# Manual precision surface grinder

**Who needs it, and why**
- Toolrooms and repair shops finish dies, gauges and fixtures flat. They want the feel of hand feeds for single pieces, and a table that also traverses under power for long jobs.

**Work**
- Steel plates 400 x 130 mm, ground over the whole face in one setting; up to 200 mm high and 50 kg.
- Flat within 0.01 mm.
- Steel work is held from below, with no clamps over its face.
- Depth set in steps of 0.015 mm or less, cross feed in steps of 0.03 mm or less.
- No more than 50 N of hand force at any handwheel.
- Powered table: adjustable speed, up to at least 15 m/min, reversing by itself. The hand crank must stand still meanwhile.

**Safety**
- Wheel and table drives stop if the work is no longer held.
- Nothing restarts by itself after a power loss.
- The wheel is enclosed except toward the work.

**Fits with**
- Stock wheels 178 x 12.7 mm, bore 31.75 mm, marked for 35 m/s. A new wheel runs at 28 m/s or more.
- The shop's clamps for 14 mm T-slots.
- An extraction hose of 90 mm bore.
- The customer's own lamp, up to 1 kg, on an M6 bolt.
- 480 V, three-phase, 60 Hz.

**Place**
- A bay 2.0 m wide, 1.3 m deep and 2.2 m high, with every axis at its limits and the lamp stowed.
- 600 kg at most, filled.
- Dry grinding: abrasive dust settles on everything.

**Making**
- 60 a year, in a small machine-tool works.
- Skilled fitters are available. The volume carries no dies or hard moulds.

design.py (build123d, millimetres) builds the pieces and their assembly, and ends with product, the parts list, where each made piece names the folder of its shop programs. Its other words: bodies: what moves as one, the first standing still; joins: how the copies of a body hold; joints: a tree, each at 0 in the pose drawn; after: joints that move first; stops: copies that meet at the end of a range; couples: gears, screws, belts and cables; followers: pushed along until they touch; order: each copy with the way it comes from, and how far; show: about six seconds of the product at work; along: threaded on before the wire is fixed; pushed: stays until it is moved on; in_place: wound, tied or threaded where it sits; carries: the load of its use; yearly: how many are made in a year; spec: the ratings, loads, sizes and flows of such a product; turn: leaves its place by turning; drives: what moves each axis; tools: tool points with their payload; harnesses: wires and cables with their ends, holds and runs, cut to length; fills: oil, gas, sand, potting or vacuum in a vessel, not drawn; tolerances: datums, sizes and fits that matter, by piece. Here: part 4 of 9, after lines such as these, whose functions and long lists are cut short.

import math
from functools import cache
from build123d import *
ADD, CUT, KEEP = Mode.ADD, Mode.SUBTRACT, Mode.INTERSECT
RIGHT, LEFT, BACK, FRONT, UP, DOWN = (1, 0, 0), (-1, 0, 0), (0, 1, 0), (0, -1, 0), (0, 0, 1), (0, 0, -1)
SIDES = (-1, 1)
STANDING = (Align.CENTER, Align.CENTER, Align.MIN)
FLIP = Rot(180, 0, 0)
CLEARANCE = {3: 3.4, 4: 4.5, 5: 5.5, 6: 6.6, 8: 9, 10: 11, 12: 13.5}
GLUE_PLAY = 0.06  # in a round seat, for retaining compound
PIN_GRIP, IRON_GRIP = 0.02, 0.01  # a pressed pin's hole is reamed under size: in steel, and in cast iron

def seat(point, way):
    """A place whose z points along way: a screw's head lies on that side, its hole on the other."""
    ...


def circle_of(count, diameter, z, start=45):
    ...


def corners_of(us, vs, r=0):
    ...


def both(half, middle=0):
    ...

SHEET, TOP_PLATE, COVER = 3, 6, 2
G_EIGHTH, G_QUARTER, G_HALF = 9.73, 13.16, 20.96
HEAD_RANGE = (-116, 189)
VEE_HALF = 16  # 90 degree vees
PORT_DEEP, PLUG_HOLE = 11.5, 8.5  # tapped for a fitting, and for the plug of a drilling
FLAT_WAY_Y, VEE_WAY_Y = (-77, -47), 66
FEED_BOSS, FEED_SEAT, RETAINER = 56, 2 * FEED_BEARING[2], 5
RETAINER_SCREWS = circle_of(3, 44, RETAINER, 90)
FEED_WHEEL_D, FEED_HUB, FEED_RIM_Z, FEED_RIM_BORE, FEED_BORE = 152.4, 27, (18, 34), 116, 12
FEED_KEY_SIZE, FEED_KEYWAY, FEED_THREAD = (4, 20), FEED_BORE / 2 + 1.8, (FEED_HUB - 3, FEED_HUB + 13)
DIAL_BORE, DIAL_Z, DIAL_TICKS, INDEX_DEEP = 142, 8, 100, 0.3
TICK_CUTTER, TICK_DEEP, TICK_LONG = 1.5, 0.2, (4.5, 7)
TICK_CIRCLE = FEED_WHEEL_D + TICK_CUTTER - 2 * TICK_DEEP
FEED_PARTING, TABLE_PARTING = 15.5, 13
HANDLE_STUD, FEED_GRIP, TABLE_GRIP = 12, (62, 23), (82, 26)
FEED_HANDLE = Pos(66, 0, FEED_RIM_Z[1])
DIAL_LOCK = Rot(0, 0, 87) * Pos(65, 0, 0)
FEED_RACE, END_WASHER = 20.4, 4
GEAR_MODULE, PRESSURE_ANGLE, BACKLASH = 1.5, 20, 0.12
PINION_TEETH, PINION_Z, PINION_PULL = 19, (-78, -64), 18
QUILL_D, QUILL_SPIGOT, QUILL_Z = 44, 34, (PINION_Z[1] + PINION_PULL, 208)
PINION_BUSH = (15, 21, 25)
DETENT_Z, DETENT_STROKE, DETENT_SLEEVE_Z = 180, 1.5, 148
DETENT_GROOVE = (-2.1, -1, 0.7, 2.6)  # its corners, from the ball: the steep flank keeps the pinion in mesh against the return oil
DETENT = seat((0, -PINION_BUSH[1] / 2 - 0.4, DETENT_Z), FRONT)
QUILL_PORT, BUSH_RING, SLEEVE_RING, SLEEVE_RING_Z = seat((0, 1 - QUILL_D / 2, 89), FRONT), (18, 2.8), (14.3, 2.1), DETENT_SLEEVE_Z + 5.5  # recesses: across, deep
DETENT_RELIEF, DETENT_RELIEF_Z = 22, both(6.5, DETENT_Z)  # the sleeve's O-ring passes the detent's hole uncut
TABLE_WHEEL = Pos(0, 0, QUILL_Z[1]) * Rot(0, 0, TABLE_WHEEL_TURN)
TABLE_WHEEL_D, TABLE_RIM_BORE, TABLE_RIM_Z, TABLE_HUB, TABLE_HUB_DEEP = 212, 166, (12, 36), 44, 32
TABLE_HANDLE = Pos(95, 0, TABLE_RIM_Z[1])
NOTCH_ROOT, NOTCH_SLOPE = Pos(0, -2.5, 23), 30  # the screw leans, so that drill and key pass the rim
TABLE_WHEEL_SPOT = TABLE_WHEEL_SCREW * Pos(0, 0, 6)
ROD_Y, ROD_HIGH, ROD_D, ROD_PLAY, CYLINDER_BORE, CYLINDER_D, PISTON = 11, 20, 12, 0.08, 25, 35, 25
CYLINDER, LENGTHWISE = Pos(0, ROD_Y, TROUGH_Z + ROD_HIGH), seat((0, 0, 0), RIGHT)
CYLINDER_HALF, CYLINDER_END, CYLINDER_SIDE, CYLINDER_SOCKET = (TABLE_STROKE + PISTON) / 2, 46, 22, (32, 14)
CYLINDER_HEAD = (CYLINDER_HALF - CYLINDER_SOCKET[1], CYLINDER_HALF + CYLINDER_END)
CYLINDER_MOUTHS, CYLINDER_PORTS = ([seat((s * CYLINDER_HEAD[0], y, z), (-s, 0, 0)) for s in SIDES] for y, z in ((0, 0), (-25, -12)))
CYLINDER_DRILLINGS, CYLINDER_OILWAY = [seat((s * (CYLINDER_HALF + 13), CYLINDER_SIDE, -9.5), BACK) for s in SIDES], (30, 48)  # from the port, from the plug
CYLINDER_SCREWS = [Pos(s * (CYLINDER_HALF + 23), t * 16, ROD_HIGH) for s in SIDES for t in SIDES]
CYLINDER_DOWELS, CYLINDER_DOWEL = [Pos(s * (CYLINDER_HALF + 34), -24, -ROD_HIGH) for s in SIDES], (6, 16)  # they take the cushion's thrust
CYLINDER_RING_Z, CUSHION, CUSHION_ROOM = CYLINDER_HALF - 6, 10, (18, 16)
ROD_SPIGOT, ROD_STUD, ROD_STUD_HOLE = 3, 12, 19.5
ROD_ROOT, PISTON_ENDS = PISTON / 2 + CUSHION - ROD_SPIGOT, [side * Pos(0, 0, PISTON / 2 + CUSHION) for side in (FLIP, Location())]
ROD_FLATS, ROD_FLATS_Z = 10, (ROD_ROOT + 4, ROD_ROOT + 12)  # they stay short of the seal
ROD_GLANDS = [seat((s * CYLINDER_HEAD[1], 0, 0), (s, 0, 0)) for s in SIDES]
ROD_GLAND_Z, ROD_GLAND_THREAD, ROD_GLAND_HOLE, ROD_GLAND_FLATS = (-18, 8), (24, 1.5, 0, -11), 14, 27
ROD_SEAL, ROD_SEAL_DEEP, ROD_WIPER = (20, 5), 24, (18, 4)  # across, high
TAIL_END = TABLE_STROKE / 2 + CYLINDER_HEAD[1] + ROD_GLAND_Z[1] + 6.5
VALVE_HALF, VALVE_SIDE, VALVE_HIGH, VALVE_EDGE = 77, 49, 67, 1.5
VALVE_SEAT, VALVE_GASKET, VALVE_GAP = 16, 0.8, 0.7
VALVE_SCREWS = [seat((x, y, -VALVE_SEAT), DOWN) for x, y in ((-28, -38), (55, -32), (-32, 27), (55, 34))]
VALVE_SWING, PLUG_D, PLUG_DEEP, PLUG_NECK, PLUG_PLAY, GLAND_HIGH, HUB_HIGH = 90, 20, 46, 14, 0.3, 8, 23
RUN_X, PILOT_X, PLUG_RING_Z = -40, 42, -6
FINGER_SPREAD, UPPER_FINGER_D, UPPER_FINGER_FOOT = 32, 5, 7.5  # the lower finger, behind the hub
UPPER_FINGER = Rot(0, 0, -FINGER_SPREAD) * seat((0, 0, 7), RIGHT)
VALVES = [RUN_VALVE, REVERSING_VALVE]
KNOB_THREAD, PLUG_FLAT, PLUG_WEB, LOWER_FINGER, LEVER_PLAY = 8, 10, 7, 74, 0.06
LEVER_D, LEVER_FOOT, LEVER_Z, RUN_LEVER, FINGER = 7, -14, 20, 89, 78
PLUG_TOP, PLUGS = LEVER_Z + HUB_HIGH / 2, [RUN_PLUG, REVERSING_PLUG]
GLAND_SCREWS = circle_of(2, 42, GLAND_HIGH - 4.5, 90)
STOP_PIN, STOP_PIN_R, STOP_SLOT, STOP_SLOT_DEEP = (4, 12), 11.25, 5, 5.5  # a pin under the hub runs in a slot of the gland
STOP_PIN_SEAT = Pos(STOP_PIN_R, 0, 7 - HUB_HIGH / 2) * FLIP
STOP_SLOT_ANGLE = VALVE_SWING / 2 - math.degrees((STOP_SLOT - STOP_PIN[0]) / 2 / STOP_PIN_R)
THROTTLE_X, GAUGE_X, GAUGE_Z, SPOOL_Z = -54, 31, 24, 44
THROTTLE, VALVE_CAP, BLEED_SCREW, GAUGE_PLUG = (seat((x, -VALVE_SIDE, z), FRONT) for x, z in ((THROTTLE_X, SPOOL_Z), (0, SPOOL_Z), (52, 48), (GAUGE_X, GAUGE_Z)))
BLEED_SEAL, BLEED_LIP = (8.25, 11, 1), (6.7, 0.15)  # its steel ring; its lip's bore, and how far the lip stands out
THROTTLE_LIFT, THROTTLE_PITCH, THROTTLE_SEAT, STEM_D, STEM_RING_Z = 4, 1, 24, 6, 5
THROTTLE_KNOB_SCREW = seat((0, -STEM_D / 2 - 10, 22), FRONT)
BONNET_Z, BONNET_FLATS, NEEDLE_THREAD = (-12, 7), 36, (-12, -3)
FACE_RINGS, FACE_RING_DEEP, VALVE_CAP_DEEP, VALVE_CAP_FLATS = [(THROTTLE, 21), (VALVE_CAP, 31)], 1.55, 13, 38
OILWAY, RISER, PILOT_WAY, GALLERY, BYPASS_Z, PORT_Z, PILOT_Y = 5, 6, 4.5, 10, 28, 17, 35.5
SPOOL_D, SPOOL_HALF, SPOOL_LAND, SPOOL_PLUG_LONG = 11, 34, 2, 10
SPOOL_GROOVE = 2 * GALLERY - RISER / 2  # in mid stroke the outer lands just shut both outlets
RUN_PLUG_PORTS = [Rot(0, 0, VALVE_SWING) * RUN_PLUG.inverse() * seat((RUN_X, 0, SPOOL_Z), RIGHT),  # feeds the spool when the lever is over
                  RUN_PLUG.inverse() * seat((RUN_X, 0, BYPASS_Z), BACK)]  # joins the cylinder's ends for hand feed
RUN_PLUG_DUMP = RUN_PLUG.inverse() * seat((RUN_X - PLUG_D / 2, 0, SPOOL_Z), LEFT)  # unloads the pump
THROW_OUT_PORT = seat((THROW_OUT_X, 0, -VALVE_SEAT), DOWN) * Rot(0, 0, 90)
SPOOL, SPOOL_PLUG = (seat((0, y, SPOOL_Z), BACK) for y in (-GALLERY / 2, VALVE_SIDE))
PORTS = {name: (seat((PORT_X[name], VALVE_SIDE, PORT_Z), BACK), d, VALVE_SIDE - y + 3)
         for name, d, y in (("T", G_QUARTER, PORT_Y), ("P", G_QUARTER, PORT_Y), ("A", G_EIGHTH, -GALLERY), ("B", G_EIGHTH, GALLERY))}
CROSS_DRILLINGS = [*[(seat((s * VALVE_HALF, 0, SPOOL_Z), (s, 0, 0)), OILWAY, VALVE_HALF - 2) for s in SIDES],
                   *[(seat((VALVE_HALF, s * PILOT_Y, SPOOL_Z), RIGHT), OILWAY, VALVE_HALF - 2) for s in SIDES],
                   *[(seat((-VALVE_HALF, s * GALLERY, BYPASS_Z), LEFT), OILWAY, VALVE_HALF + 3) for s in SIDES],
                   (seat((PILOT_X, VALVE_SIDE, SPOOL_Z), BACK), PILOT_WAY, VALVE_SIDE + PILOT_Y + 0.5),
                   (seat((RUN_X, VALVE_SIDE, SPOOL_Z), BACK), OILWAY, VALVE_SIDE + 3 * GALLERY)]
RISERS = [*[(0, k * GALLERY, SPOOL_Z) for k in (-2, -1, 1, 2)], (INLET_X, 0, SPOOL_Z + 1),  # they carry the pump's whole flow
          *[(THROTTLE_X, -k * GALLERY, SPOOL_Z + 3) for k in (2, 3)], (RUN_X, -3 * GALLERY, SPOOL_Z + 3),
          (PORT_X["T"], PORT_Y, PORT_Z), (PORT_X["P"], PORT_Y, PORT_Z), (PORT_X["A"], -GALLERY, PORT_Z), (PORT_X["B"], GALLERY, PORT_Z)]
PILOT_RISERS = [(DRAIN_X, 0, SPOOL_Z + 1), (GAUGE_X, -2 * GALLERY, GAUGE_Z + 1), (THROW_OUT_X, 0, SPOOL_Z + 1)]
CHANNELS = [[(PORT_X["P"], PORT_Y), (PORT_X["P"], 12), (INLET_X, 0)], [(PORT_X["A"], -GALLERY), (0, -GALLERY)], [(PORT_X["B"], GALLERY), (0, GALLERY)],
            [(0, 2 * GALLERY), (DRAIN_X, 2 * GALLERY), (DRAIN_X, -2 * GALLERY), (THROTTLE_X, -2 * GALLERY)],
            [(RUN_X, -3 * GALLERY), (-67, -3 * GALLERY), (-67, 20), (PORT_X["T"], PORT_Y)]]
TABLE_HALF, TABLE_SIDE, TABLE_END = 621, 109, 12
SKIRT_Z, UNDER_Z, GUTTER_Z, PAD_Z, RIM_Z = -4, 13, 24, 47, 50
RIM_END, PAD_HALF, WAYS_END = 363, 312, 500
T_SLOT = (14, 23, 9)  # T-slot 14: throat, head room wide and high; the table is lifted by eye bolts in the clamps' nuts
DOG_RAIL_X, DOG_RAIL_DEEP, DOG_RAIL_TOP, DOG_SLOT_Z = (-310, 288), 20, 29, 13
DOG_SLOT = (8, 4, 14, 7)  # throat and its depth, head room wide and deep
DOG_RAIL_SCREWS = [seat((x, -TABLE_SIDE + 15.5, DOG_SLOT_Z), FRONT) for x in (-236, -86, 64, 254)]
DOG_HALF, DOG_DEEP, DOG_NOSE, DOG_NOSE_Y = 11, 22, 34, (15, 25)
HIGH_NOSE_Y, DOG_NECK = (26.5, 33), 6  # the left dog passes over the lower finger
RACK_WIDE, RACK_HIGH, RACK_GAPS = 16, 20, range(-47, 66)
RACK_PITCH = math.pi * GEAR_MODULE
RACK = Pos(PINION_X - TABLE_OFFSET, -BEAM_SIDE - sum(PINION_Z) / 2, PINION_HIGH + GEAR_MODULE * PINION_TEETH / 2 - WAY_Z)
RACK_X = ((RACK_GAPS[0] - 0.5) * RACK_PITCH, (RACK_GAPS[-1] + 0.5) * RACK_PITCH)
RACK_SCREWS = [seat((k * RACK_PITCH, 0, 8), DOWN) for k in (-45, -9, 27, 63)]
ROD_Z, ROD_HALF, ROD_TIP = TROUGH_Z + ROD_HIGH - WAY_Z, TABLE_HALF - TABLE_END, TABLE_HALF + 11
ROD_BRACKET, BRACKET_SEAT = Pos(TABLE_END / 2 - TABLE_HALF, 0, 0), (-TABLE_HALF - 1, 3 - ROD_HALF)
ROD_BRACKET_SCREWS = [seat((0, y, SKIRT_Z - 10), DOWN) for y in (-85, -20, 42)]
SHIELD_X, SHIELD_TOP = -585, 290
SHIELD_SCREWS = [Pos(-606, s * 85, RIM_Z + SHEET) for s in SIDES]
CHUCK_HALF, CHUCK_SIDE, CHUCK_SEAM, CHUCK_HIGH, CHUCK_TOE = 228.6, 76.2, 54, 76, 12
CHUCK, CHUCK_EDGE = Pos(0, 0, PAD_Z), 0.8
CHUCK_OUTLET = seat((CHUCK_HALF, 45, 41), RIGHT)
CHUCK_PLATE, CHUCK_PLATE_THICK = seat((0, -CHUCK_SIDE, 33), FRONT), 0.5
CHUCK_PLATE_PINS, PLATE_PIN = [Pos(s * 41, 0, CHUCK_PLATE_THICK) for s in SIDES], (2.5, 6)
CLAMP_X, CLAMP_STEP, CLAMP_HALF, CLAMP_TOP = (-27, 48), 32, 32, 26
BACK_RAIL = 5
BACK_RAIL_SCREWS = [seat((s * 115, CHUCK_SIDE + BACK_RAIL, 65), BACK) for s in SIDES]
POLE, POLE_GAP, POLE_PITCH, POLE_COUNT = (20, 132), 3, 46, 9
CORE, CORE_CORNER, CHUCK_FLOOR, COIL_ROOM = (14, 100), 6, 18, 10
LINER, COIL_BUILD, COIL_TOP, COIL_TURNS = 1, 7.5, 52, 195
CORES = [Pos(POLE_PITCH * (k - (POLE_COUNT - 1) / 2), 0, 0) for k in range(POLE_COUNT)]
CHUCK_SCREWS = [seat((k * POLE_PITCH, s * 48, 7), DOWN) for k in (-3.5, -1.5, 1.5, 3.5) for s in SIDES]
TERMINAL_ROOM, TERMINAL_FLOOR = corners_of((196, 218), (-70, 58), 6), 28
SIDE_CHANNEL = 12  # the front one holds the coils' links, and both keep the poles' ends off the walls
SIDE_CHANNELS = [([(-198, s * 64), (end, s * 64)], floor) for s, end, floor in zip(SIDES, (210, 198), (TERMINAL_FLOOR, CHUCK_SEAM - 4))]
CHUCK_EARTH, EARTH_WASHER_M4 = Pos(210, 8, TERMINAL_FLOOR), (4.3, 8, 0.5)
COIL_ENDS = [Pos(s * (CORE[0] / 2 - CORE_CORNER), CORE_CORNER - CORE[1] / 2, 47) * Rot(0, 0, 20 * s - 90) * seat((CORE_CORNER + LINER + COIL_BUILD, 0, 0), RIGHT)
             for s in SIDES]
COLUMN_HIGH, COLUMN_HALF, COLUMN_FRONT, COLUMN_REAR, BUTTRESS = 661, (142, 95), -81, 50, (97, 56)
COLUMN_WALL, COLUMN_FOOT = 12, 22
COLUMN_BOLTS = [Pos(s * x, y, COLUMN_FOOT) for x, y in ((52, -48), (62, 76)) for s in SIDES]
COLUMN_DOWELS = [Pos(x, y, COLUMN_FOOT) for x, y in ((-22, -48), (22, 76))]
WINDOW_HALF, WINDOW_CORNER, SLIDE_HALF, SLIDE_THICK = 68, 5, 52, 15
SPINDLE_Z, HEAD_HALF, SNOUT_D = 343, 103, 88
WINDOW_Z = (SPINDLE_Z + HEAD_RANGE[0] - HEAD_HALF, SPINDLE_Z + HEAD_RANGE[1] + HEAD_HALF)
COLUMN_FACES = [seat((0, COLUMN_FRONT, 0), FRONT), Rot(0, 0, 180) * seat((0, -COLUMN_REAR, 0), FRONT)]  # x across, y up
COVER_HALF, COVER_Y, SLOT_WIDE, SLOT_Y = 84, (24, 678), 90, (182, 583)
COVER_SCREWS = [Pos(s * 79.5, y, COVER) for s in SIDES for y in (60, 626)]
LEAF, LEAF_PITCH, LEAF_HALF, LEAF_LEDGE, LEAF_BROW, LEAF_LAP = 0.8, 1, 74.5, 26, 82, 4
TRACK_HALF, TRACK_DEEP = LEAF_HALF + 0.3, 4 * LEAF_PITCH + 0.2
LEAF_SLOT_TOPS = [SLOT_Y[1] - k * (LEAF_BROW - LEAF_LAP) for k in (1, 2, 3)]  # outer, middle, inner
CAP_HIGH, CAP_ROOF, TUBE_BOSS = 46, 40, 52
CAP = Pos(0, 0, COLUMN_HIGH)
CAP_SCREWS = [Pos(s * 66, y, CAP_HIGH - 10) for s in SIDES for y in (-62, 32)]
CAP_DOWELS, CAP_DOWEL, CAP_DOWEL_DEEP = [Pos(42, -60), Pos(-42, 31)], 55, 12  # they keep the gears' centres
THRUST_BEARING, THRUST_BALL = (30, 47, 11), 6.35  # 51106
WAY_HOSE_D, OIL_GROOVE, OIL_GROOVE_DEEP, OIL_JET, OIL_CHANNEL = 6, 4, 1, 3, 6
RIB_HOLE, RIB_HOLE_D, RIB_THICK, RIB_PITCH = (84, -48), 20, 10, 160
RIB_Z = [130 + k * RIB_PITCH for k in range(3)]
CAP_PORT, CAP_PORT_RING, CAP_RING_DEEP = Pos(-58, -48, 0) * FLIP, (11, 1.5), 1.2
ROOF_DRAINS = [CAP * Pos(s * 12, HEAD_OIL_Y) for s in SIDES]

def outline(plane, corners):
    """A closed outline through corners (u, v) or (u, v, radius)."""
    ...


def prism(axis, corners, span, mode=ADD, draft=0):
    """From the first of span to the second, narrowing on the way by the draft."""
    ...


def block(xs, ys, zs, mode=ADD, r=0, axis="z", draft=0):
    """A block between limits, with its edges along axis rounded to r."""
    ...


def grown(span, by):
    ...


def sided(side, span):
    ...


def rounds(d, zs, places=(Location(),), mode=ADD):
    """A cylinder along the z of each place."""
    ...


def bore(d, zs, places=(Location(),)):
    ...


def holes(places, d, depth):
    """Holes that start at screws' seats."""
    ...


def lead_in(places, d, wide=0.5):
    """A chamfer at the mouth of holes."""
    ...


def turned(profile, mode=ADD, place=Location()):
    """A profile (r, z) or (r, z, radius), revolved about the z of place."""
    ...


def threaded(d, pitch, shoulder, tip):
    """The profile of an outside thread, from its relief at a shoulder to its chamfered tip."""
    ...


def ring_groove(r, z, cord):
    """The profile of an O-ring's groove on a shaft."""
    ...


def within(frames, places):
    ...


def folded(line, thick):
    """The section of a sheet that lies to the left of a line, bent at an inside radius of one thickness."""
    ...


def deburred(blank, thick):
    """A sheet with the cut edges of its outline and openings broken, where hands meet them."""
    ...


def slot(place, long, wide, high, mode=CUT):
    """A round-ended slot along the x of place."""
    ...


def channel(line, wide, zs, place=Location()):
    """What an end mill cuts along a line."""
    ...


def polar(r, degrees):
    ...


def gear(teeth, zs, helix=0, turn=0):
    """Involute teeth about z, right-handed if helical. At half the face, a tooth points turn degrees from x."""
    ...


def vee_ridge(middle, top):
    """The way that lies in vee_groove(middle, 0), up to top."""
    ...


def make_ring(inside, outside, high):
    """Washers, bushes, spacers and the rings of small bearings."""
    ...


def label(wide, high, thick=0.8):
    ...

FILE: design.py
def make_cross_stop_washer():
    return make_ring(CLEARANCE[8], 26, END_WASHER)


@cache
def make_bearing_retainer():
    with BuildPart() as retainer:
        turned([(10.5, 1), (14, 1), (14, 0), (15.9, 0), (15.9, 0.3), (FEED_BOSS / 2, 0.3), (FEED_BOSS / 2, RETAINER, 1), (10.5, RETAINER)])
        holes(RETAINER_SCREWS, CLEARANCE[4], RETAINER)
    return retainer.part


def handwheel_windows(hub, rim, parting, spoke):
    """Two windows in the web leave one spoke toward the handle at +x, and a counterweight opposite."""
    with BuildSketch(Plane.XY.offset(parting)) as windows:
        Circle(rim - 4)
        Circle(hub + 4, mode=CUT)
        Polygon((0, 0), polar(2 * rim, 107), (-2 * rim, 0), polar(2 * rim, -107), align=None, mode=CUT)
        Rectangle(2 * rim, spoke, mode=CUT)
        fillet(windows.vertices(), 4)
    for face in windows.sketch.faces():
        extrude([face, -face], 10, taper=-3, mode=CUT)


@cache
def feed_handwheel_casting():
    inner, outer, (back, face), dial = FEED_RIM_BORE / 2, FEED_WHEEL_D / 2, FEED_RIM_Z, DIAL_BORE / 2 - 0.05
    with BuildPart() as wheel:
        turned([(0, 0), (10, 0), (10, 6), (13, 6), (13.5, 10, 2), (17, 10), (inner + 0.5, 14, 3), (inner + 1, DIAL_Z + 0.2), (dial, DIAL_Z + 0.2), (dial, back),
                (outer, back), (outer, face, 4), (inner, face, 2), (inner - 0.5, 21, 3), (16.5, 17, 3), (15.5, FEED_HUB), (0, FEED_HUB)])
        handwheel_windows(16, inner, FEED_PARTING, 18)
    return wheel.part


@cache
def make_feed_handwheel():
    with BuildPart() as wheel:
        add(feed_handwheel_casting())
        bore(FEED_BORE, (0, FEED_HUB))
        block(both(FEED_KEY_SIZE[0] / 2), (0, FEED_KEYWAY), (0, FEED_HUB), CUT)  # keyed hub 12
        holes([FEED_HANDLE], 8, 16)
        bore(CLEARANCE[4], (0, FEED_RIM_Z[1]), [DIAL_LOCK])
    return wheel.part


@cache
def make_dial():
    with BuildPart() as dial:
        rounds(FEED_WHEEL_D, (DIAL_Z, FEED_RIM_Z[0]))
        bore(DIAL_BORE, (DIAL_Z, FEED_RIM_Z[0]))
        for count, long in zip((DIAL_TICKS, DIAL_TICKS // 10), TICK_LONG):
            bore(TICK_CUTTER, (0, long), circle_of(count, TICK_CIRCLE, DIAL_Z, 0))
    return dial.part


@cache
def make_dial_clamp():  # drawn against the dial's back by the thumb screw
    return make_ring(4, 14.5, 4)


def handle(long, d):
    with BuildPart() as grip:
        with BuildSketch(Plane.XZ):
            with BuildLine():
                Polyline((0, long), (0, -HANDLE_STUD), *threaded(8, 1.25, 0, -HANDLE_STUD)[::-1], (6.5, 0), (6.5, 4))
                RadiusArc((d / 2, long - d / 2), (0, long), -d / 2)
                swell = TangentArc((d / 2, long - d / 2), (0.36 * d, 0.52 * long), tangent=(0, -1))
                TangentArc(swell @ 1, (6.5, 4), tangent=swell % 1)
            make_face()
        revolve(axis=Axis.Z)
    return grip.part


@cache
def make_feed_handle():
    return handle(*FEED_GRIP)


def make_table_handle():
    return handle(*TABLE_GRIP)


def table_handwheel_casting():
    inner, outer, (back, face) = TABLE_RIM_BORE / 2, TABLE_WHEEL_D / 2, TABLE_RIM_Z
    with BuildPart() as wheel:
        turned([(0, 0), (23.5, 0), (24, 5, 2), (inner - 3, back), (outer, back, 9), (outer, face, 5), (inner, face, 5), (inner - 0.5, 21, 3), (24, 14, 3),
                (22, TABLE_HUB, 7), (0, TABLE_HUB)])
        handwheel_windows(24, inner, TABLE_PARTING, 24)
    return wheel.part


def make_table_handwheel():
    with BuildPart() as wheel:
        add(table_handwheel_casting())
        bore(FEED_BORE, (0, TABLE_HUB_DEEP))
        holes([TABLE_WHEEL_SPOT], 8, 21)
        bore(10, (0, 10), [TABLE_WHEEL_SPOT])
        holes([TABLE_HANDLE], 8, 16)
    return wheel.part


def make_pinion_quill():
    inner, outer = QUILL_Z
    with BuildPart() as quill:
        turned([(8, inner), (QUILL_SPIGOT / 2 - 1, inner), (QUILL_SPIGOT / 2 - 0.01, inner + 1), (QUILL_SPIGOT / 2 - 0.01, 0), (QUILL_D / 2, 0), (QUILL_D / 2, outer, 2),
                (8, outer)])
        bore(PINION_BUSH[1], (inner, inner + PINION_BUSH[2]))
        bore(PINION_BUSH[1], (DETENT_SLEEVE_Z - 2, outer))
        bore(8, (-3, 16), [DETENT])
        turned([*[(PINION_BUSH[1] / 2, z) for z in DETENT_RELIEF_Z[::-1]], *[(DETENT_RELIEF / 2, z) for z in grown(DETENT_RELIEF_Z, -2)]], CUT)
        bore(BUSH_RING[0], (inner, inner + PINION_BUSH[2] + BUSH_RING[1]))
        holes([QUILL_PORT], 5, 16)
        bore(10, (0, 2), [QUILL_PORT])
    return quill.part

def make_pinion_shaft():
    r, neck, end = PINION_BUSH[0] / 2 - 0.02, FEED_BORE / 2 - 0.02, QUILL_Z[1] + TABLE_HUB_DEEP
    with BuildPart() as shaft:
        gear(PINION_TEETH, PINION_Z, turn=90)
        turned([(0, PINION_Z[1]), (r, PINION_Z[1]), (r, DETENT_SLEEVE_Z - 0.5), (r - 0.5, DETENT_SLEEVE_Z), (neck, DETENT_SLEEVE_Z),
                (neck, end - 1), (neck - 1, end), (0, end)])
        notch = [(0, 0), *[polar(10, 180 + s * (90 - NOTCH_SLOPE)) for s in SIDES]]
        extrude(TABLE_WHEEL * NOTCH_ROOT * outline(Plane.YZ, notch), FEED_BORE, both=True, mode=CUT)
    return shaft.part


def make_detent_sleeve():  # the shaft's outer bearing, which slides with it out of mesh
    r, floor, end = PINION_BUSH[1] / 2 - 0.02, -DETENT.position.Y - DETENT_STROKE, QUILL_Z[1] - 0.25
    with BuildPart() as sleeve:
        grooves = [(radius, z + dz) for z in (DETENT_Z - PINION_PULL, DETENT_Z) for radius, dz in zip((r, floor, floor, r), DETENT_GROOVE)]
        turned([(FEED_BORE / 2, DETENT_SLEEVE_Z), (r - 1, DETENT_SLEEVE_Z), (r, DETENT_SLEEVE_Z + 1), *ring_groove(r, SLEEVE_RING_Z, 2), *grooves, (r, end),
                (FEED_BORE / 2, end)])
        bore(SLEEVE_RING[0], (DETENT_SLEEVE_Z, DETENT_SLEEVE_Z + SLEEVE_RING[1]))
    return sleeve.part


def make_table_cylinder():
    r, spigot, shoulder = CYLINDER_BORE / 2, CYLINDER_SOCKET[0] / 2 - 0.03, CYLINDER_HEAD[0] - 1
    with BuildPart() as tube:
        half = [(CYLINDER_D / 2, shoulder), (spigot, shoulder), *ring_groove(spigot, CYLINDER_RING_Z, 2), (spigot, CYLINDER_HALF - 1), (spigot - 0.5, CYLINDER_HALF),
                (r + 0.7, CYLINDER_HALF), (r, CYLINDER_HALF - 2)]
        turned(half + [(x, -z) for x, z in half[::-1]])
    return tube.part


def make_right_cylinder_head():
    mouth, port, drilling, outer = (places[1] for places in (CYLINDER_MOUTHS, CYLINDER_PORTS, CYLINDER_DRILLINGS, ROD_GLANDS))
    with BuildPart() as head:
        front = port.position.Y - 7.5
        prism("x", [(CYLINDER_SIDE, -ROD_HIGH, 1), (CYLINDER_SIDE, ROD_HIGH, 1), (-CYLINDER_SIDE, ROD_HIGH, 1), (front, -4, 4), (front, -ROD_HIGH, 1)], CYLINDER_HEAD)
        holes([mouth], *CYLINDER_SOCKET)
        lead_in([mouth], CYLINDER_SOCKET[0], 1)
        holes([mouth], CUSHION_ROOM[0], CYLINDER_SOCKET[1] + CUSHION_ROOM[1])
        holes([outer], ROD_D + 0.4, CYLINDER_END)
        holes([outer], ROD_SEAL[0], ROD_SEAL_DEEP)
        holes([outer], ROD_GLAND_THREAD[0], ROD_GLAND_HOLE)
        holes([port], G_EIGHTH, PORT_DEEP)
        holes([port], OILWAY + 1, CYLINDER_OILWAY[0])
        holes([drilling], 6, PLUG_HOLE)
        deep = CYLINDER_OILWAY[1]
        turned([(0, 0), (OILWAY / 2, 0), (OILWAY / 2, -deep), (0, -deep - 0.3 * OILWAY)], CUT, drilling)
        holes(CYLINDER_SCREWS[2:], CLEARANCE[6], 2 * ROD_HIGH)
        holes([CYLINDER_DOWELS[1] * FLIP], CYLINDER_DOWEL[0], CYLINDER_DOWEL[1] / 2 + 3)
    return head.part


def make_left_cylinder_head():
    with BuildPart() as head:
        mirror(make_right_cylinder_head(), Plane.YZ)
    return head.part


@cache
def make_rod_gland():  # guides the rod, and closes the seal's groove with its nose
    (tip, top), r, nose, cup = ROD_GLAND_Z, ROD_D / 2, ROD_SEAL[0] / 2 - 0.02, ROD_WIPER[0] / 2
    with BuildPart() as gland:
        turned([(r, tip + 0.5), (r + 0.5, tip), (nose - 0.5, tip), (nose, tip + 1), (nose, ROD_GLAND_THREAD[3]), *threaded(*ROD_GLAND_THREAD)[::-1], (15, 0),
                (15, top, 1), (cup + 0.3, top), (cup, top - 0.5), (cup, top - ROD_WIPER[1]), (r, top - ROD_WIPER[1])])
        for s in SIDES:
            block(both(15), sided(s, (ROD_GLAND_FLATS / 2, 15)), (0, top), CUT)
    return gland.part


def make_piston():  # for the last 9 of the stroke, a close-fitting boss runs in the head, and the oil that it traps stops the table
    r, boss, face = CYLINDER_BORE / 2 - 0.03, CUSHION_ROOM[0] / 2 - 0.05, PISTON / 2
    with BuildPart() as piston:
        half = [(r, face - 1), (r - 0.5, face), (boss, face), (boss, face + CUSHION - 1), (boss - 0.5, face + CUSHION), (0, face + CUSHION)]
        turned([(x, -z) for x, z in half[::-1]] + ring_groove(r, 0, 2) + half)
        holes(PISTON_ENDS, ROD_D, ROD_SPIGOT)
        holes(PISTON_ENDS, 8, ROD_STUD_HOLE)
    return piston.part


def cylinder_rod(end, tip):
    """From the piston's middle; the long bevel at its end passes the seal."""
    r = (ROD_D - ROD_PLAY) / 2
    with BuildPart() as rod:
        turned([(0, ROD_ROOT - ROD_STUD), *threaded(8, 1.25, ROD_ROOT, ROD_ROOT - ROD_STUD)[::-1], (r - 0.3, ROD_ROOT), (r, ROD_ROOT + 0.5), (r, end - 2), (r - 0.6, end), *tip])
        for s in SIDES:
            block(both(r), sided(s, (ROD_FLATS / 2, r)), ROD_FLATS_Z, CUT)
    return rod.part


def make_piston_rod():
    return cylinder_rod(ROD_HALF, [*threaded(8, 1.25, ROD_HALF, ROD_TIP), (0, ROD_TIP)])


def make_tail_rod():  # makes both strokes equally fast
    return cylinder_rod(TAIL_END, [(0, TAIL_END)])


@cache
def make_rod_seal():  # U-cup, from its heel
    middle, half, high = (ROD_D + ROD_SEAL[0]) / 4, (ROD_SEAL[0] - ROD_D) / 4, ROD_SEAL[1]
    with BuildPart() as seal:
        lip = [(0.8, high), (half - 0.5, high), (half + 0.45, high - 1), (half - 0.2, 2), (half - 0.1, 0)]
        turned([(middle, 2.7, 0.3), *[(middle + s * r, z) for s in SIDES for r, z in lip[::-s]]])
    return seal.part


@cache
def make_rod_wiper():  # from the gland's face
    r, (outside, high) = ROD_D / 2, ROD_WIPER
    with BuildPart() as ring:
        turned([(r + 1, -high), (outside / 2, -high), (outside / 2, 0), (r + 1.5, 0), (r + 0.3, 2), (r - 0.15, 2), (r + 1, -1)])
    return ring.part


# ================================================================ table valves
def make_valve_block():
    with BuildPart() as body:
        block(both(VALVE_HALF), both(VALVE_SIDE), (0, VALVE_HIGH))
        chamfer(body.edges().filter_by(Axis.Z), VALVE_EDGE)
        chamfer(body.edges().group_by(Axis.Z)[-1], VALVE_EDGE)
        holes(VALVES, PLUG_D, PLUG_DEEP)
        lead_in(VALVES, PLUG_D, 1)
        holes(within(VALVES, GLAND_SCREWS), 4, 15)
        holes(VALVE_SCREWS, 6, VALVE_SEAT + 12)
        holes([THROTTLE], 20, 15)
        holes([THROTTLE], 14, THROTTLE_SEAT)
        holes([THROTTLE], 4, VALVE_SIDE - 2 * GALLERY)
        holes([VALVE_CAP], 30, VALVE_CAP_DEEP)
        for place, inside in FACE_RINGS:
            holes([place], inside + 4, FACE_RING_DEEP)
        holes([BLEED_SCREW], 6, 14)
        holes([GAUGE_PLUG], 8, 11)
        # the spool's bore, the ports and the oilways
        holes([GAUGE_PLUG], OILWAY, VALVE_SIDE - 2 * GALLERY + 3)
        holes([VALVE_CAP], SPOOL_D, 2 * VALVE_SIDE)
        lead_in([VALVE_CAP * Pos(0, 0, -VALVE_CAP_DEEP)], SPOOL_D)
        holes([SPOOL_PLUG], G_QUARTER, SPOOL_PLUG_LONG + 2.5)
        for place, d, deep in PORTS.values():
            holes([place], d, PORT_DEEP)
            holes([place], OILWAY + 1, deep)
        for place, d, deep in CROSS_DRILLINGS:
            holes([place], 6, PLUG_HOLE)
            holes([place], d, deep)
        for d, risers in ((RISER, RISERS), (PILOT_WAY, PILOT_RISERS)):
            for x, y, high in risers:
                bore(d, (0, high), [Pos(x, y)])
        for line in CHANNELS:
            channel(line, OIL_CHANNEL, (0, OILWAY))
    return body.part


def make_valve_gasket():  # closes the channels
    with BuildPart() as gasket:
        block(both(VALVE_HALF - 1), both(VALVE_SIDE - 1), (-VALVE_GAP, VALVE_GASKET - VALVE_GAP), r=2)
        holes(VALVE_SCREWS, CLEARANCE[6], VALVE_SEAT + VALVE_GASKET)
        holes([THROW_OUT_PORT], 4, VALVE_SEAT + VALVE_GASKET)
    return gasket.part


def make_spool():
    r, land, groove = SPOOL_D / 2 - 0.015, SPOOL_LAND, SPOOL_GROOVE
    with BuildPart() as spool:
        half = [(r, land), (3, land), (3, groove), (r, groove), (r, SPOOL_HALF - 2.5), (r - 0.5, SPOOL_HALF - 2), (2.5, SPOOL_HALF - 2), (2.5, SPOOL_HALF),
                (0, SPOOL_HALF)]
        turned([(x, -z) for x, z in half[::-1]] + half)
    return spool.part


@cache
def make_valve_gland():
    with BuildPart() as gland:
        turned([(PLUG_NECK / 2, 0), (27, 0), (27, GLAND_HIGH, 1), (PLUG_NECK / 2, GLAND_HIGH)])
        holes(GLAND_SCREWS, CLEARANCE[4], GLAND_HIGH)
        bore(8, (0, GLAND_HIGH), GLAND_SCREWS)
        with BuildSketch(Plane.XY.offset(GLAND_HIGH)):
            SlotArc(Edge.make_circle(STOP_PIN_R, start_angle=-STOP_SLOT_ANGLE, end_angle=STOP_SLOT_ANGLE), STOP_SLOT)
        extrude(amount=-STOP_SLOT_DEEP, mode=CUT)
    return gland.part


def valve_plug():
    r, neck = PLUG_D / 2 - 0.015, PLUG_NECK / 2 - 0.02
    turned([(0, -PLUG_DEEP), (r - 1, -PLUG_DEEP), (r, 1 - PLUG_DEEP), *ring_groove(r, PLUG_RING_Z, 2), (r, -PLUG_PLAY), (neck, -PLUG_PLAY), (neck, PLUG_TOP - 0.5),
            (neck - 0.5, PLUG_TOP), (0, PLUG_TOP)])
    bore(LEVER_D, both(PLUG_D), [seat((0, 0, LEVER_Z), RIGHT)])
    bore(5, (LEVER_Z, PLUG_TOP))


def make_run_plug():
    with BuildPart() as plug:
        valve_plug()
        bore(OILWAY + 1, both(PLUG_D), RUN_PLUG_PORTS)
        holes([RUN_PLUG_DUMP], OILWAY, PLUG_D / 2)
    return plug.part


def make_reversing_plug():
    with BuildPart() as plug:
        valve_plug()
        for s in SIDES:  # each flat joins two neighbouring ports
            with Locations(Rot(0, 0, -FINGER_SPREAD / 2) * Pos(0, s * (PLUG_WEB + PLUG_D) / 2, SPOOL_Z - VALVE_HIGH)):
                Box(2 * PLUG_D, PLUG_D, PLUG_FLAT, mode=CUT)
    return plug.part


@cache
def make_valve_hub():
    with BuildPart() as hub:
        rounds(31, both(HUB_HIGH / 2))
        chamfer(hub.edges().filter_by(GeomType.CIRCLE), 1)
        bore(PLUG_NECK, both(HUB_HIGH))
        bore(LEVER_D, both(PLUG_D), [LENGTHWISE])
        bore(STOP_PIN[0] - PIN_GRIP, (-LEVER_D / 2, STOP_PIN[1]), [STOP_PIN_SEAT])
    return hub.part


def make_reversing_hub():
    with BuildPart() as hub:
        add(make_valve_hub())
        bore(UPPER_FINGER_D, (0, PLUG_D), [UPPER_FINGER])
    return hub.part


def lever(long, tip):
    r = (LEVER_D - LEVER_PLAY) / 2
    with BuildPart() as rod:
        turned([(0, LEVER_FOOT), (r - 0.5, LEVER_FOOT), (r, LEVER_FOOT + 1), (r, long), *tip])
    return rod.part


def make_run_lever():
    return lever(RUN_LEVER - KNOB_THREAD, [*threaded(6, 1, RUN_LEVER - KNOB_THREAD, RUN_LEVER), (0, RUN_LEVER)])


def make_reversing_finger():
    return lever(LOWER_FINGER - 0.5, [(LEVER_D / 2 - 0.5, LOWER_FINGER), (0, LOWER_FINGER)])


def make_upper_finger():
    with BuildPart() as finger:
        rounds(UPPER_FINGER_D - GLUE_PLAY, (UPPER_FINGER_FOOT, FINGER))
        chamfer(finger.edges().filter_by(GeomType.CIRCLE), 0.5)
    return finger.part


def make_bleed_seal_lip():
    r, web, high, proud = BLEED_LIP[0] / 2, BLEED_SEAL[0] / 2, BLEED_SEAL[2], BLEED_LIP[1]
    with BuildPart() as lip:
        half = [(r, 0.3), (r + 0.2, -proud), (r + 0.4, -proud), (web, 0)]
        turned(half + [(x, high - z) for x, z in half[::-1]])
    return lip.part


def make_throttle_bonnet():
    foot, top = BONNET_Z
    with BuildPart() as bonnet:
        turned([(4, foot), *threaded(20, 1.5, 0, foot)[::-1], (19, 0), (19, top, 1), (STEM_D / 2, top), (STEM_D / 2, -1), (4, -1)])
        for s in SIDES:
            block(both(19), sided(s, (BONNET_FLATS / 2, 19)), (0, top), CUT)
    return bonnet.part


def make_throttle_needle():
    shut = THROTTLE_LIFT - THROTTLE_SEAT
    with BuildPart() as needle:
        stem = STEM_D / 2 - 0.02
        turned([(0, shut - 4), (1, shut - 4), (3, shut + 4), (3, -14), (5, -14), (5, NEEDLE_THREAD[0]), *threaded(8, THROTTLE_PITCH, *NEEDLE_THREAD),
                (stem, NEEDLE_THREAD[1]), *ring_groove(stem, STEM_RING_Z, 1), (stem, 34), (stem - 0.5, 35), (0, 35)])
    return needle.part


def make_throttle_knob():
    with BuildPart() as knob:
        turned([(STEM_D / 2, 12), (15, 12, 1), (15, 35, 2), (STEM_D / 2, 35)])
        bore(5, (-12, 3), [THROTTLE_KNOB_SCREW])
    return knob.part


def make_valve_cap():
    with BuildPart() as cap:
        turned([(0, -10), *threaded(30, 1.5, 0, -10)[::-1], (21, 0), (21, 3, 1), (0, 3)])
        for s in SIDES:  # for a spanner
            block(both(21), sided(s, (VALVE_CAP_FLATS / 2, 21)), (0, 3), CUT)
    return cap.part


# ================================================================ table and chuck
@cache
def table_casting():
    with BuildPart() as table:
        prism("y", [(-TABLE_HALF, SKIRT_Z), (TABLE_HALF, SKIRT_Z), (TABLE_HALF, 22, 8), (515, 29, 300), (RIM_END, 33, 3), (RIM_END, RIM_Z, 3), (-TABLE_HALF, RIM_Z, 3)],
              both(TABLE_SIDE))
        block(both(TABLE_HALF), both(TABLE_SIDE), (SKIRT_Z, RIM_Z), KEEP, r=6)
        block((SHIELD_X + 3, RIM_END - 8), both(TABLE_SIDE - 8), (GUTTER_Z, RIM_Z), CUT, r=20)
        block(both(PAD_HALF), both(CHUCK_SIDE), (GUTTER_Z, PAD_Z), r=6)
        block(grown(DOG_RAIL_X, 10), (8 - TABLE_SIDE, 6 - CHUCK_SIDE), (GUTTER_Z, DOG_RAIL_TOP + 8))
        block(DOG_RAIL_X, both(DOG_RAIL_DEEP, -TABLE_SIDE), (SKIRT_Z, DOG_RAIL_TOP), CUT, r=5)
        # the underside: skirts, ways and the rack's pad
        block(both(ROD_HALF), (FLAT_WAY_Y[0] - 4, TABLE_SIDE - 8), (SKIRT_Z, UNDER_Z), CUT)
        for xs in ((-ROD_HALF, DOG_RAIL_X[0] - 10), (DOG_RAIL_X[1] + 10, ROD_HALF)):
            block(xs, (8 - TABLE_SIDE, FLAT_WAY_Y[0] - 4), (SKIRT_Z, UNDER_Z), CUT)
        block(both(ROD_HALF), grown(FLAT_WAY_Y, 4), (0, UNDER_Z))
        prism("x", vee_ridge(VEE_WAY_Y, UNDER_Z), both(ROD_HALF))
        block(BRACKET_SEAT, both(TABLE_SIDE), (-VEE_HALF, SKIRT_Z), CUT)
        prism("y", [(WAYS_END, -VEE_HALF), (WAYS_END + 30, UNDER_Z), (TABLE_HALF, UNDER_Z), (TABLE_HALF, -VEE_HALF)], (8 - TABLE_SIDE, TABLE_SIDE), CUT)  # the wing is open
        x, y, z = RACK.position
        block((x + RACK_X[0], x + RACK_X[1]), both(RACK_WIDE / 2, y), (z + RACK_HIGH - GEAR_MODULE, UNDER_Z))
        block((x + RACK_X[0], x + RACK_X[1]), (FLAT_WAY_Y[1], y), (3, UNDER_Z))
    return table.part


def t_slot():
    throat, head, head_high = T_SLOT
    half = [(throat / 2, PAD_Z), (throat / 2, GUTTER_Z + head_high), (head / 2, GUTTER_Z + head_high), (head / 2, GUTTER_Z)]
    return half + [(-y, z) for y, z in half[::-1]]


def make_table():
    with BuildPart() as table:
        add(table_casting())
        prism("x", t_slot(), both(PAD_HALF), CUT)
        holes(within(RACK, RACK_SCREWS), 5, 24)
        holes(within(ROD_BRACKET, ROD_BRACKET_SCREWS), 5, 24)
        holes(DOG_RAIL_SCREWS, 4, 16)
        holes(SHIELD_SCREWS, 8, 20)
    return table.part


def make_rack():  # from its pitch line
    slope = math.tan(math.radians(PRESSURE_ANGLE))
    flank = [(RACK_PITCH / 4 + BACKLASH / 2 - z * slope, z) for z in (-GEAR_MODULE, 1.25 * GEAR_MODULE)]
    teeth = [(k * RACK_PITCH + s * x, z) for k in RACK_GAPS for s in SIDES for x, z in flank[::-s]]
    with BuildPart() as rack:
        top = RACK_HIGH - GEAR_MODULE
        prism("y", [(RACK_X[0], top), (RACK_X[0], -GEAR_MODULE), *teeth, (RACK_X[1], -GEAR_MODULE), (RACK_X[1], top)], both(RACK_WIDE / 2))
        holes(RACK_SCREWS, CLEARANCE[5], RACK_HIGH)
        bore(9, (0, RACK_HIGH), RACK_SCREWS)
    return rack.part


def make_rod_bracket():
    with BuildPart() as bracket:
        low = SKIRT_Z - 10
        prism("x", [(-100, SKIRT_Z), (-100, low), (ROD_Y - 20, low, 9), (ROD_Y - 10, ROD_Z - 10, 5), (ROD_Y + 10, ROD_Z - 10, 5), (ROD_Y + 20, low, 9), (100, low),
                    (100, SKIRT_Z)], both(TABLE_END / 2))
        bore(CLEARANCE[8], both(TABLE_END), [seat((0, ROD_Y, ROD_Z), RIGHT)])
        holes(ROD_BRACKET_SCREWS, CLEARANCE[5], 10)
    return bracket.part


def make_dog_rail():
    throat, lip, head, deep = DOG_SLOT
    with BuildPart() as rail:
        block(grown(DOG_RAIL_X, -0.5), (-TABLE_SIDE, DOG_RAIL_DEEP - TABLE_SIDE), (SKIRT_Z, DOG_RAIL_TOP))
        chamfer(rail.edges().filter_by(Axis.Z).group_by(Axis.Y)[-1], 3)  # clears the corners of its recess
        block(DOG_RAIL_X, (-TABLE_SIDE, lip - TABLE_SIDE), both(throat / 2, DOG_SLOT_Z), CUT)
        block(DOG_RAIL_X, (lip - TABLE_SIDE, lip + deep - TABLE_SIDE), both(head / 2, DOG_SLOT_Z), CUT)
        holes(DOG_RAIL_SCREWS, CLEARANCE[4], 5)
        bore(7.5, (0, 5), DOG_RAIL_SCREWS)
    return rail.part


@cache
def make_dog():
    half, (under, top) = DOG_HALF, DOG_NOSE_Y
    with BuildPart() as dog:
        prism("z", [(-half, -half, 2), (half, -half, 2), (half, top, 4), (-DOG_NOSE, top, 1), (-DOG_NOSE, under, 3), (-half, under, 6.5)], (0, DOG_DEEP))
        bore(CLEARANCE[6], (0, DOG_DEEP))
    return dog.part


def make_high_dog():
    half, (under, top) = DOG_HALF, HIGH_NOSE_Y
    with BuildPart() as dog:
        prism("z", [(-half, -half, 2), (half, -half, 2), (half, under, 6.5), (DOG_NOSE, under, 1), (DOG_NOSE, top, 1), (-half, top, 4)], (0, DOG_DEEP))
        block(both(DOG_NOSE), (DOG_NOSE_Y[0], under), (DOG_NECK, DOG_DEEP), CUT)
        bore(CLEARANCE[6], (0, DOG_DEEP))
    return dog.part


@cache
def make_t_nut(d, neck, head, head_high, high):
    """From the shoulders that bear under the slot's lips."""
    with BuildPart() as nut:
        block(both(head / 2), both(head / 2), (-head_high, 0))
        block(both(head / 2), both(neck / 2), (0, high - head_high))
        bore(d, both(high))
    return nut.part


def make_spark_shield():
    with BuildPart() as shield:
        prism("y", folded([(2 - TABLE_HALF, RIM_Z), (SHIELD_X, RIM_Z), (SHIELD_X, SHIELD_TOP)], SHEET), both(TABLE_SIDE - 2))
        block((-TABLE_HALF, SHIELD_X), both(TABLE_SIDE - 2), (0, SHIELD_TOP), KEEP, r=8, axis="x")
        holes(SHIELD_SCREWS, CLEARANCE[8], SHEET)
    return shield.part


def round_core(by, x=0):
    """The outline at a distance from one of the magnet's cores."""
    return corners_of(both(CORE[0] / 2 + by, x), both(CORE[1] / 2 + by), CORE_CORNER + by)


def core_ring(inner, outer, zs):
    with BuildPart() as ring:
        prism("z", round_core(outer), zs)
        prism("z", round_core(inner), zs, CUT)
    return ring.part


def pole_window(x=0):
    return corners_of(both(POLE[0] / 2 + POLE_GAP, x), both(POLE[1] / 2 + POLE_GAP), 6)


def make_chuck_body():
    with BuildPart() as body:
        block(both(CHUCK_HALF), both(CHUCK_SIDE), (0, CHUCK_SEAM), r=2)
        chamfer(body.edges().group_by(Axis.Z)[-1], CHUCK_EDGE)
        half = [(CHUCK_HALF, 60, 0), (CHUCK_HALF, 50, 6), (CHUCK_HALF + CHUCK_TOE, 50, 2)]
        end = half + [(x, -y, r) for x, y, r in half[::-1]]
        prism("z", end + [(-x, -y, r) for x, y, r in end], (0, CHUCK_TOE))
        holes(within(CHUCK_PLATE, CHUCK_PLATE_PINS), PLATE_PIN[0], PLATE_PIN[1] + 1)
        holes([CHUCK_OUTLET], 16, 12)
        # the rooms for the coils and their terminals
        with Locations(*CORES):
            add(core_ring(0, COIL_ROOM, (CHUCK_FLOOR, CHUCK_SEAM)), mode=CUT)
        for line, floor in SIDE_CHANNELS:
            channel(line, SIDE_CHANNEL, (floor, CHUCK_SEAM))
        prism("z", TERMINAL_ROOM, (TERMINAL_FLOOR, CHUCK_SEAM), CUT)
        holes([CHUCK_EARTH], 4, 10)
        holes(CHUCK_SCREWS, CLEARANCE[6], CHUCK_SEAM)
        bore(11, (0, CHUCK_FLOOR), CHUCK_SCREWS)
    return body.part


def make_chuck_top():
    with BuildPart() as top:
        block(both(CHUCK_HALF), both(CHUCK_SIDE), (CHUCK_SEAM, CHUCK_HIGH), r=2)
        chamfer(top.edges().group_by(Axis.Z)[0], CHUCK_EDGE)
        for core in CORES:
            prism("z", pole_window(core.position.X), (CHUCK_SEAM, CHUCK_HIGH), CUT)
        holes(CHUCK_SCREWS, 6, 63.5)
        holes(BACK_RAIL_SCREWS, 5, 15.5)
    return top.part


@cache
def make_chuck_pole():
    with BuildPart() as pole:
        Box(*POLE, CHUCK_HIGH - CHUCK_SEAM, align=STANDING)
    return pole.part


@cache
def make_pole_filler():  # parts a pole from the top's bars
    with BuildPart() as filler:
        prism("z", pole_window(), (0, CHUCK_HIGH - CHUCK_SEAM))
        add(make_chuck_pole(), mode=CUT)
    return filler.part


@cache
def make_floor_liner():
    return core_ring(0.2, COIL_ROOM - 1, (CHUCK_FLOOR, CHUCK_FLOOR + LINER))


@cache
def make_coil_former():
    return core_ring(0.2, LINER, (CHUCK_FLOOR + LINER, COIL_TOP))


@cache
def make_chuck_coil():  # of 0.95 wire, 1.2 ohms when cold; the nine are in series
    return core_ring(LINER, LINER + COIL_BUILD, (CHUCK_FLOOR + LINER, COIL_TOP))


@cache
def make_coil_potting():
    with BuildPart() as potting:
        add(core_ring(0, COIL_ROOM, (CHUCK_FLOOR + LINER, CHUCK_SEAM)))
        prism("z", round_core(LINER + COIL_BUILD), (CHUCK_FLOOR, COIL_TOP), CUT)
        bore(4, (-1, COIL_ROOM - COIL_BUILD), COIL_ENDS)
    return potting.part


def make_chuck_rating_plate():
    with BuildPart() as plate:
        add(label(92, 34, CHUCK_PLATE_THICK))
        holes(CHUCK_PLATE_PINS, PLATE_PIN[0] + 0.3, CHUCK_PLATE_THICK)
    return plate.part


@cache
def make_plate_pin():
    d, long = PLATE_PIN
    with BuildPart() as pin:
        turned([(0, -long), (d / 2 - 0.3, -long), (d / 2, 0.8 - long), (d / 2, 0), (2.3, 0), (1.4, 1.6, 1.2), (0, 1.6)])
    return pin.part


def make_back_rail():
    with BuildPart() as rail:
        block(both(214), (CHUCK_SIDE, CHUCK_SIDE + BACK_RAIL), (CHUCK_HIGH - 18, CHUCK_HIGH + 7))
        holes(BACK_RAIL_SCREWS, CLEARANCE[5], BACK_RAIL)
    return rail.part


@cache
def make_chuck_clamp():
    with BuildPart() as clamp:
        toe, heel = CLAMP_X
        prism("y", [(toe, CHUCK_TOE), (CLAMP_STEP, CHUCK_TOE, 4), (CLAMP_STEP, 0), (heel, 0), (heel, CLAMP_TOP, 10), (toe, CLAMP_TOP, 3)], both(CLAMP_HALF))
        half = [(toe, CLAMP_HALF, 6), (8, CLAMP_HALF, 12), (20, 17, 10), (heel, 17, 6)]
        prism("z", half + [(x, -y, r) for x, y, r in half[::-1]], (0, CLAMP_TOP), KEEP)
        bore(CLEARANCE[12], (0, CLAMP_TOP))
    return clamp.part

# ================================================================ column and elevating gear
@cache
def column_casting():
    """A sling passes through its window."""
    with BuildPart() as column:
        for z, half, rear in zip((0, COLUMN_HIGH), COLUMN_HALF, BUTTRESS):
            with BuildSketch(Plane.XY.offset(z)):
                with Locations((0, (COLUMN_FRONT + rear) / 2)):
                    RectangleRounded(2 * half, rear - COLUMN_FRONT, 9)
        loft(ruled=True)
        block(both(COVER_HALF + 1), (COLUMN_REAR, BUTTRESS[0]), (COLUMN_FOOT, COLUMN_HIGH), CUT)
        # the room inside, parted by the two ways
        taper = (COLUMN_HALF[0] - COLUMN_HALF[1]) / COLUMN_HIGH
        room = [(s * (COLUMN_HALF[0] - COLUMN_WALL - taper * z), z, 8) for s in SIDES for z in (COLUMN_FOOT, WINDOW_Z[1])[::s]]
        prism("y", room, (COLUMN_FRONT + COLUMN_WALL, -SLIDE_THICK), CUT)
        prism("y", room, (SLIDE_THICK, COLUMN_REAR - COLUMN_WALL), CUT)
        block(both(SLIDE_HALF + 50), both(SLIDE_THICK), (COLUMN_FOOT, WINDOW_Z[0] - 20), CUT, r=8, axis="y")
        for z in RIB_Z:
            for s in SIDES:
                block(sided(s, (WINDOW_HALF, COLUMN_HALF[0] - taper * z - 6)), (COLUMN_FRONT + COLUMN_WALL, -SLIDE_THICK), both(RIB_THICK / 2, z))
                bore(RIB_HOLE_D, both(RIB_THICK / 2, z), [Pos(s * RIB_HOLE[0], RIB_HOLE[1])])
        block(both(SLIDE_HALF), both(SLIDE_THICK), WINDOW_Z, CUT, r=WINDOW_CORNER, axis="y")
        for ys in ((COLUMN_FRONT, -SLIDE_THICK), (SLIDE_THICK, COLUMN_REAR)):
            block(both(WINDOW_HALF), ys, WINDOW_Z, CUT, r=WINDOW_CORNER, axis="y")
        bore(56, (0, COLUMN_FOOT))
    return column.part


def make_column():
    with BuildPart() as column:
        add(column_casting())
        for ys in ((COLUMN_FRONT, COLUMN_FRONT + TRACK_DEEP), (COLUMN_REAR - TRACK_DEEP, COLUMN_REAR)):  # tracks of the dust leaves
            block(both(TRACK_HALF), ys, (LEAF_LEDGE, COLUMN_HIGH + 10), CUT, r=WINDOW_CORNER, axis="y")
        bore(THRUST_BEARING[0], (WINDOW_Z[1], COLUMN_HIGH))
        holes([CAP], THRUST_BEARING[1] + 1, THRUST_BEARING[2])
        holes(COLUMN_BOLTS, CLEARANCE[12], COLUMN_FOOT)
        holes(COLUMN_DOWELS, 8, COLUMN_FOOT)
        bore(G_EIGHTH, (0, COLUMN_HIGH - WINDOW_Z[1]), [CAP * CAP_PORT])
        holes(ROOF_DRAINS, OILWAY, COLUMN_HIGH - WINDOW_Z[1])
        holes(within(CAP, CAP_SCREWS), 8, CAP_HIGH + 8)
        holes(within(CAP, CAP_DOWELS), 6 - IRON_GRIP, COLUMN_HIGH - WINDOW_Z[1])
        holes(within(COLUMN_FACES, COVER_SCREWS), 4, COVER + 9)
    return column.part


def upright_slot(ys, thick):
    slot(Pos(0, sum(ys) / 2, 0) * Rot(0, 0, 90), ys[1] - ys[0], SLOT_WIDE, thick)


def column_cover_blank():
    with BuildPart() as cover:
        block(both(COVER_HALF), COVER_Y, (0, COVER), r=4)
        upright_slot(SLOT_Y, COVER)
        holes(COVER_SCREWS, CLEARANCE[4], COVER)
    return cover.part


@cache
def make_column_cover():
    return deburred(column_cover_blank(), COVER)


def dust_leaf(slot_top):
    """It stands on the column's ledge until the rising snout picks it up by its slot."""
    with BuildPart() as leaf:
        block(both(LEAF_HALF), (LEAF_LEDGE, slot_top + LEAF_BROW), (0, LEAF), r=8)
        upright_slot((SLOT_Y[0], max(slot_top, SLOT_Y[0] + SLOT_WIDE + 1)), LEAF)
    return leaf.part


@cache
def make_outer_leaf():
    return dust_leaf(LEAF_SLOT_TOPS[0])


@cache
def make_middle_leaf():
    return dust_leaf(LEAF_SLOT_TOPS[1])


@cache
def make_inner_leaf():
    return dust_leaf(LEAF_SLOT_TOPS[2])


@cache
def make_snout_leaf():
    with BuildPart() as leaf:
        block(both(LEAF_HALF), (LEAF_LEDGE + 1 - SPINDLE_Z - HEAD_RANGE[0], SNOUT_D / 2 + LEAF_BROW), (0, LEAF), r=8)
        bore(SNOUT_D + 0.5, (0, LEAF))
    return leaf.part


def make_name_plate():
    return label(126, 72)
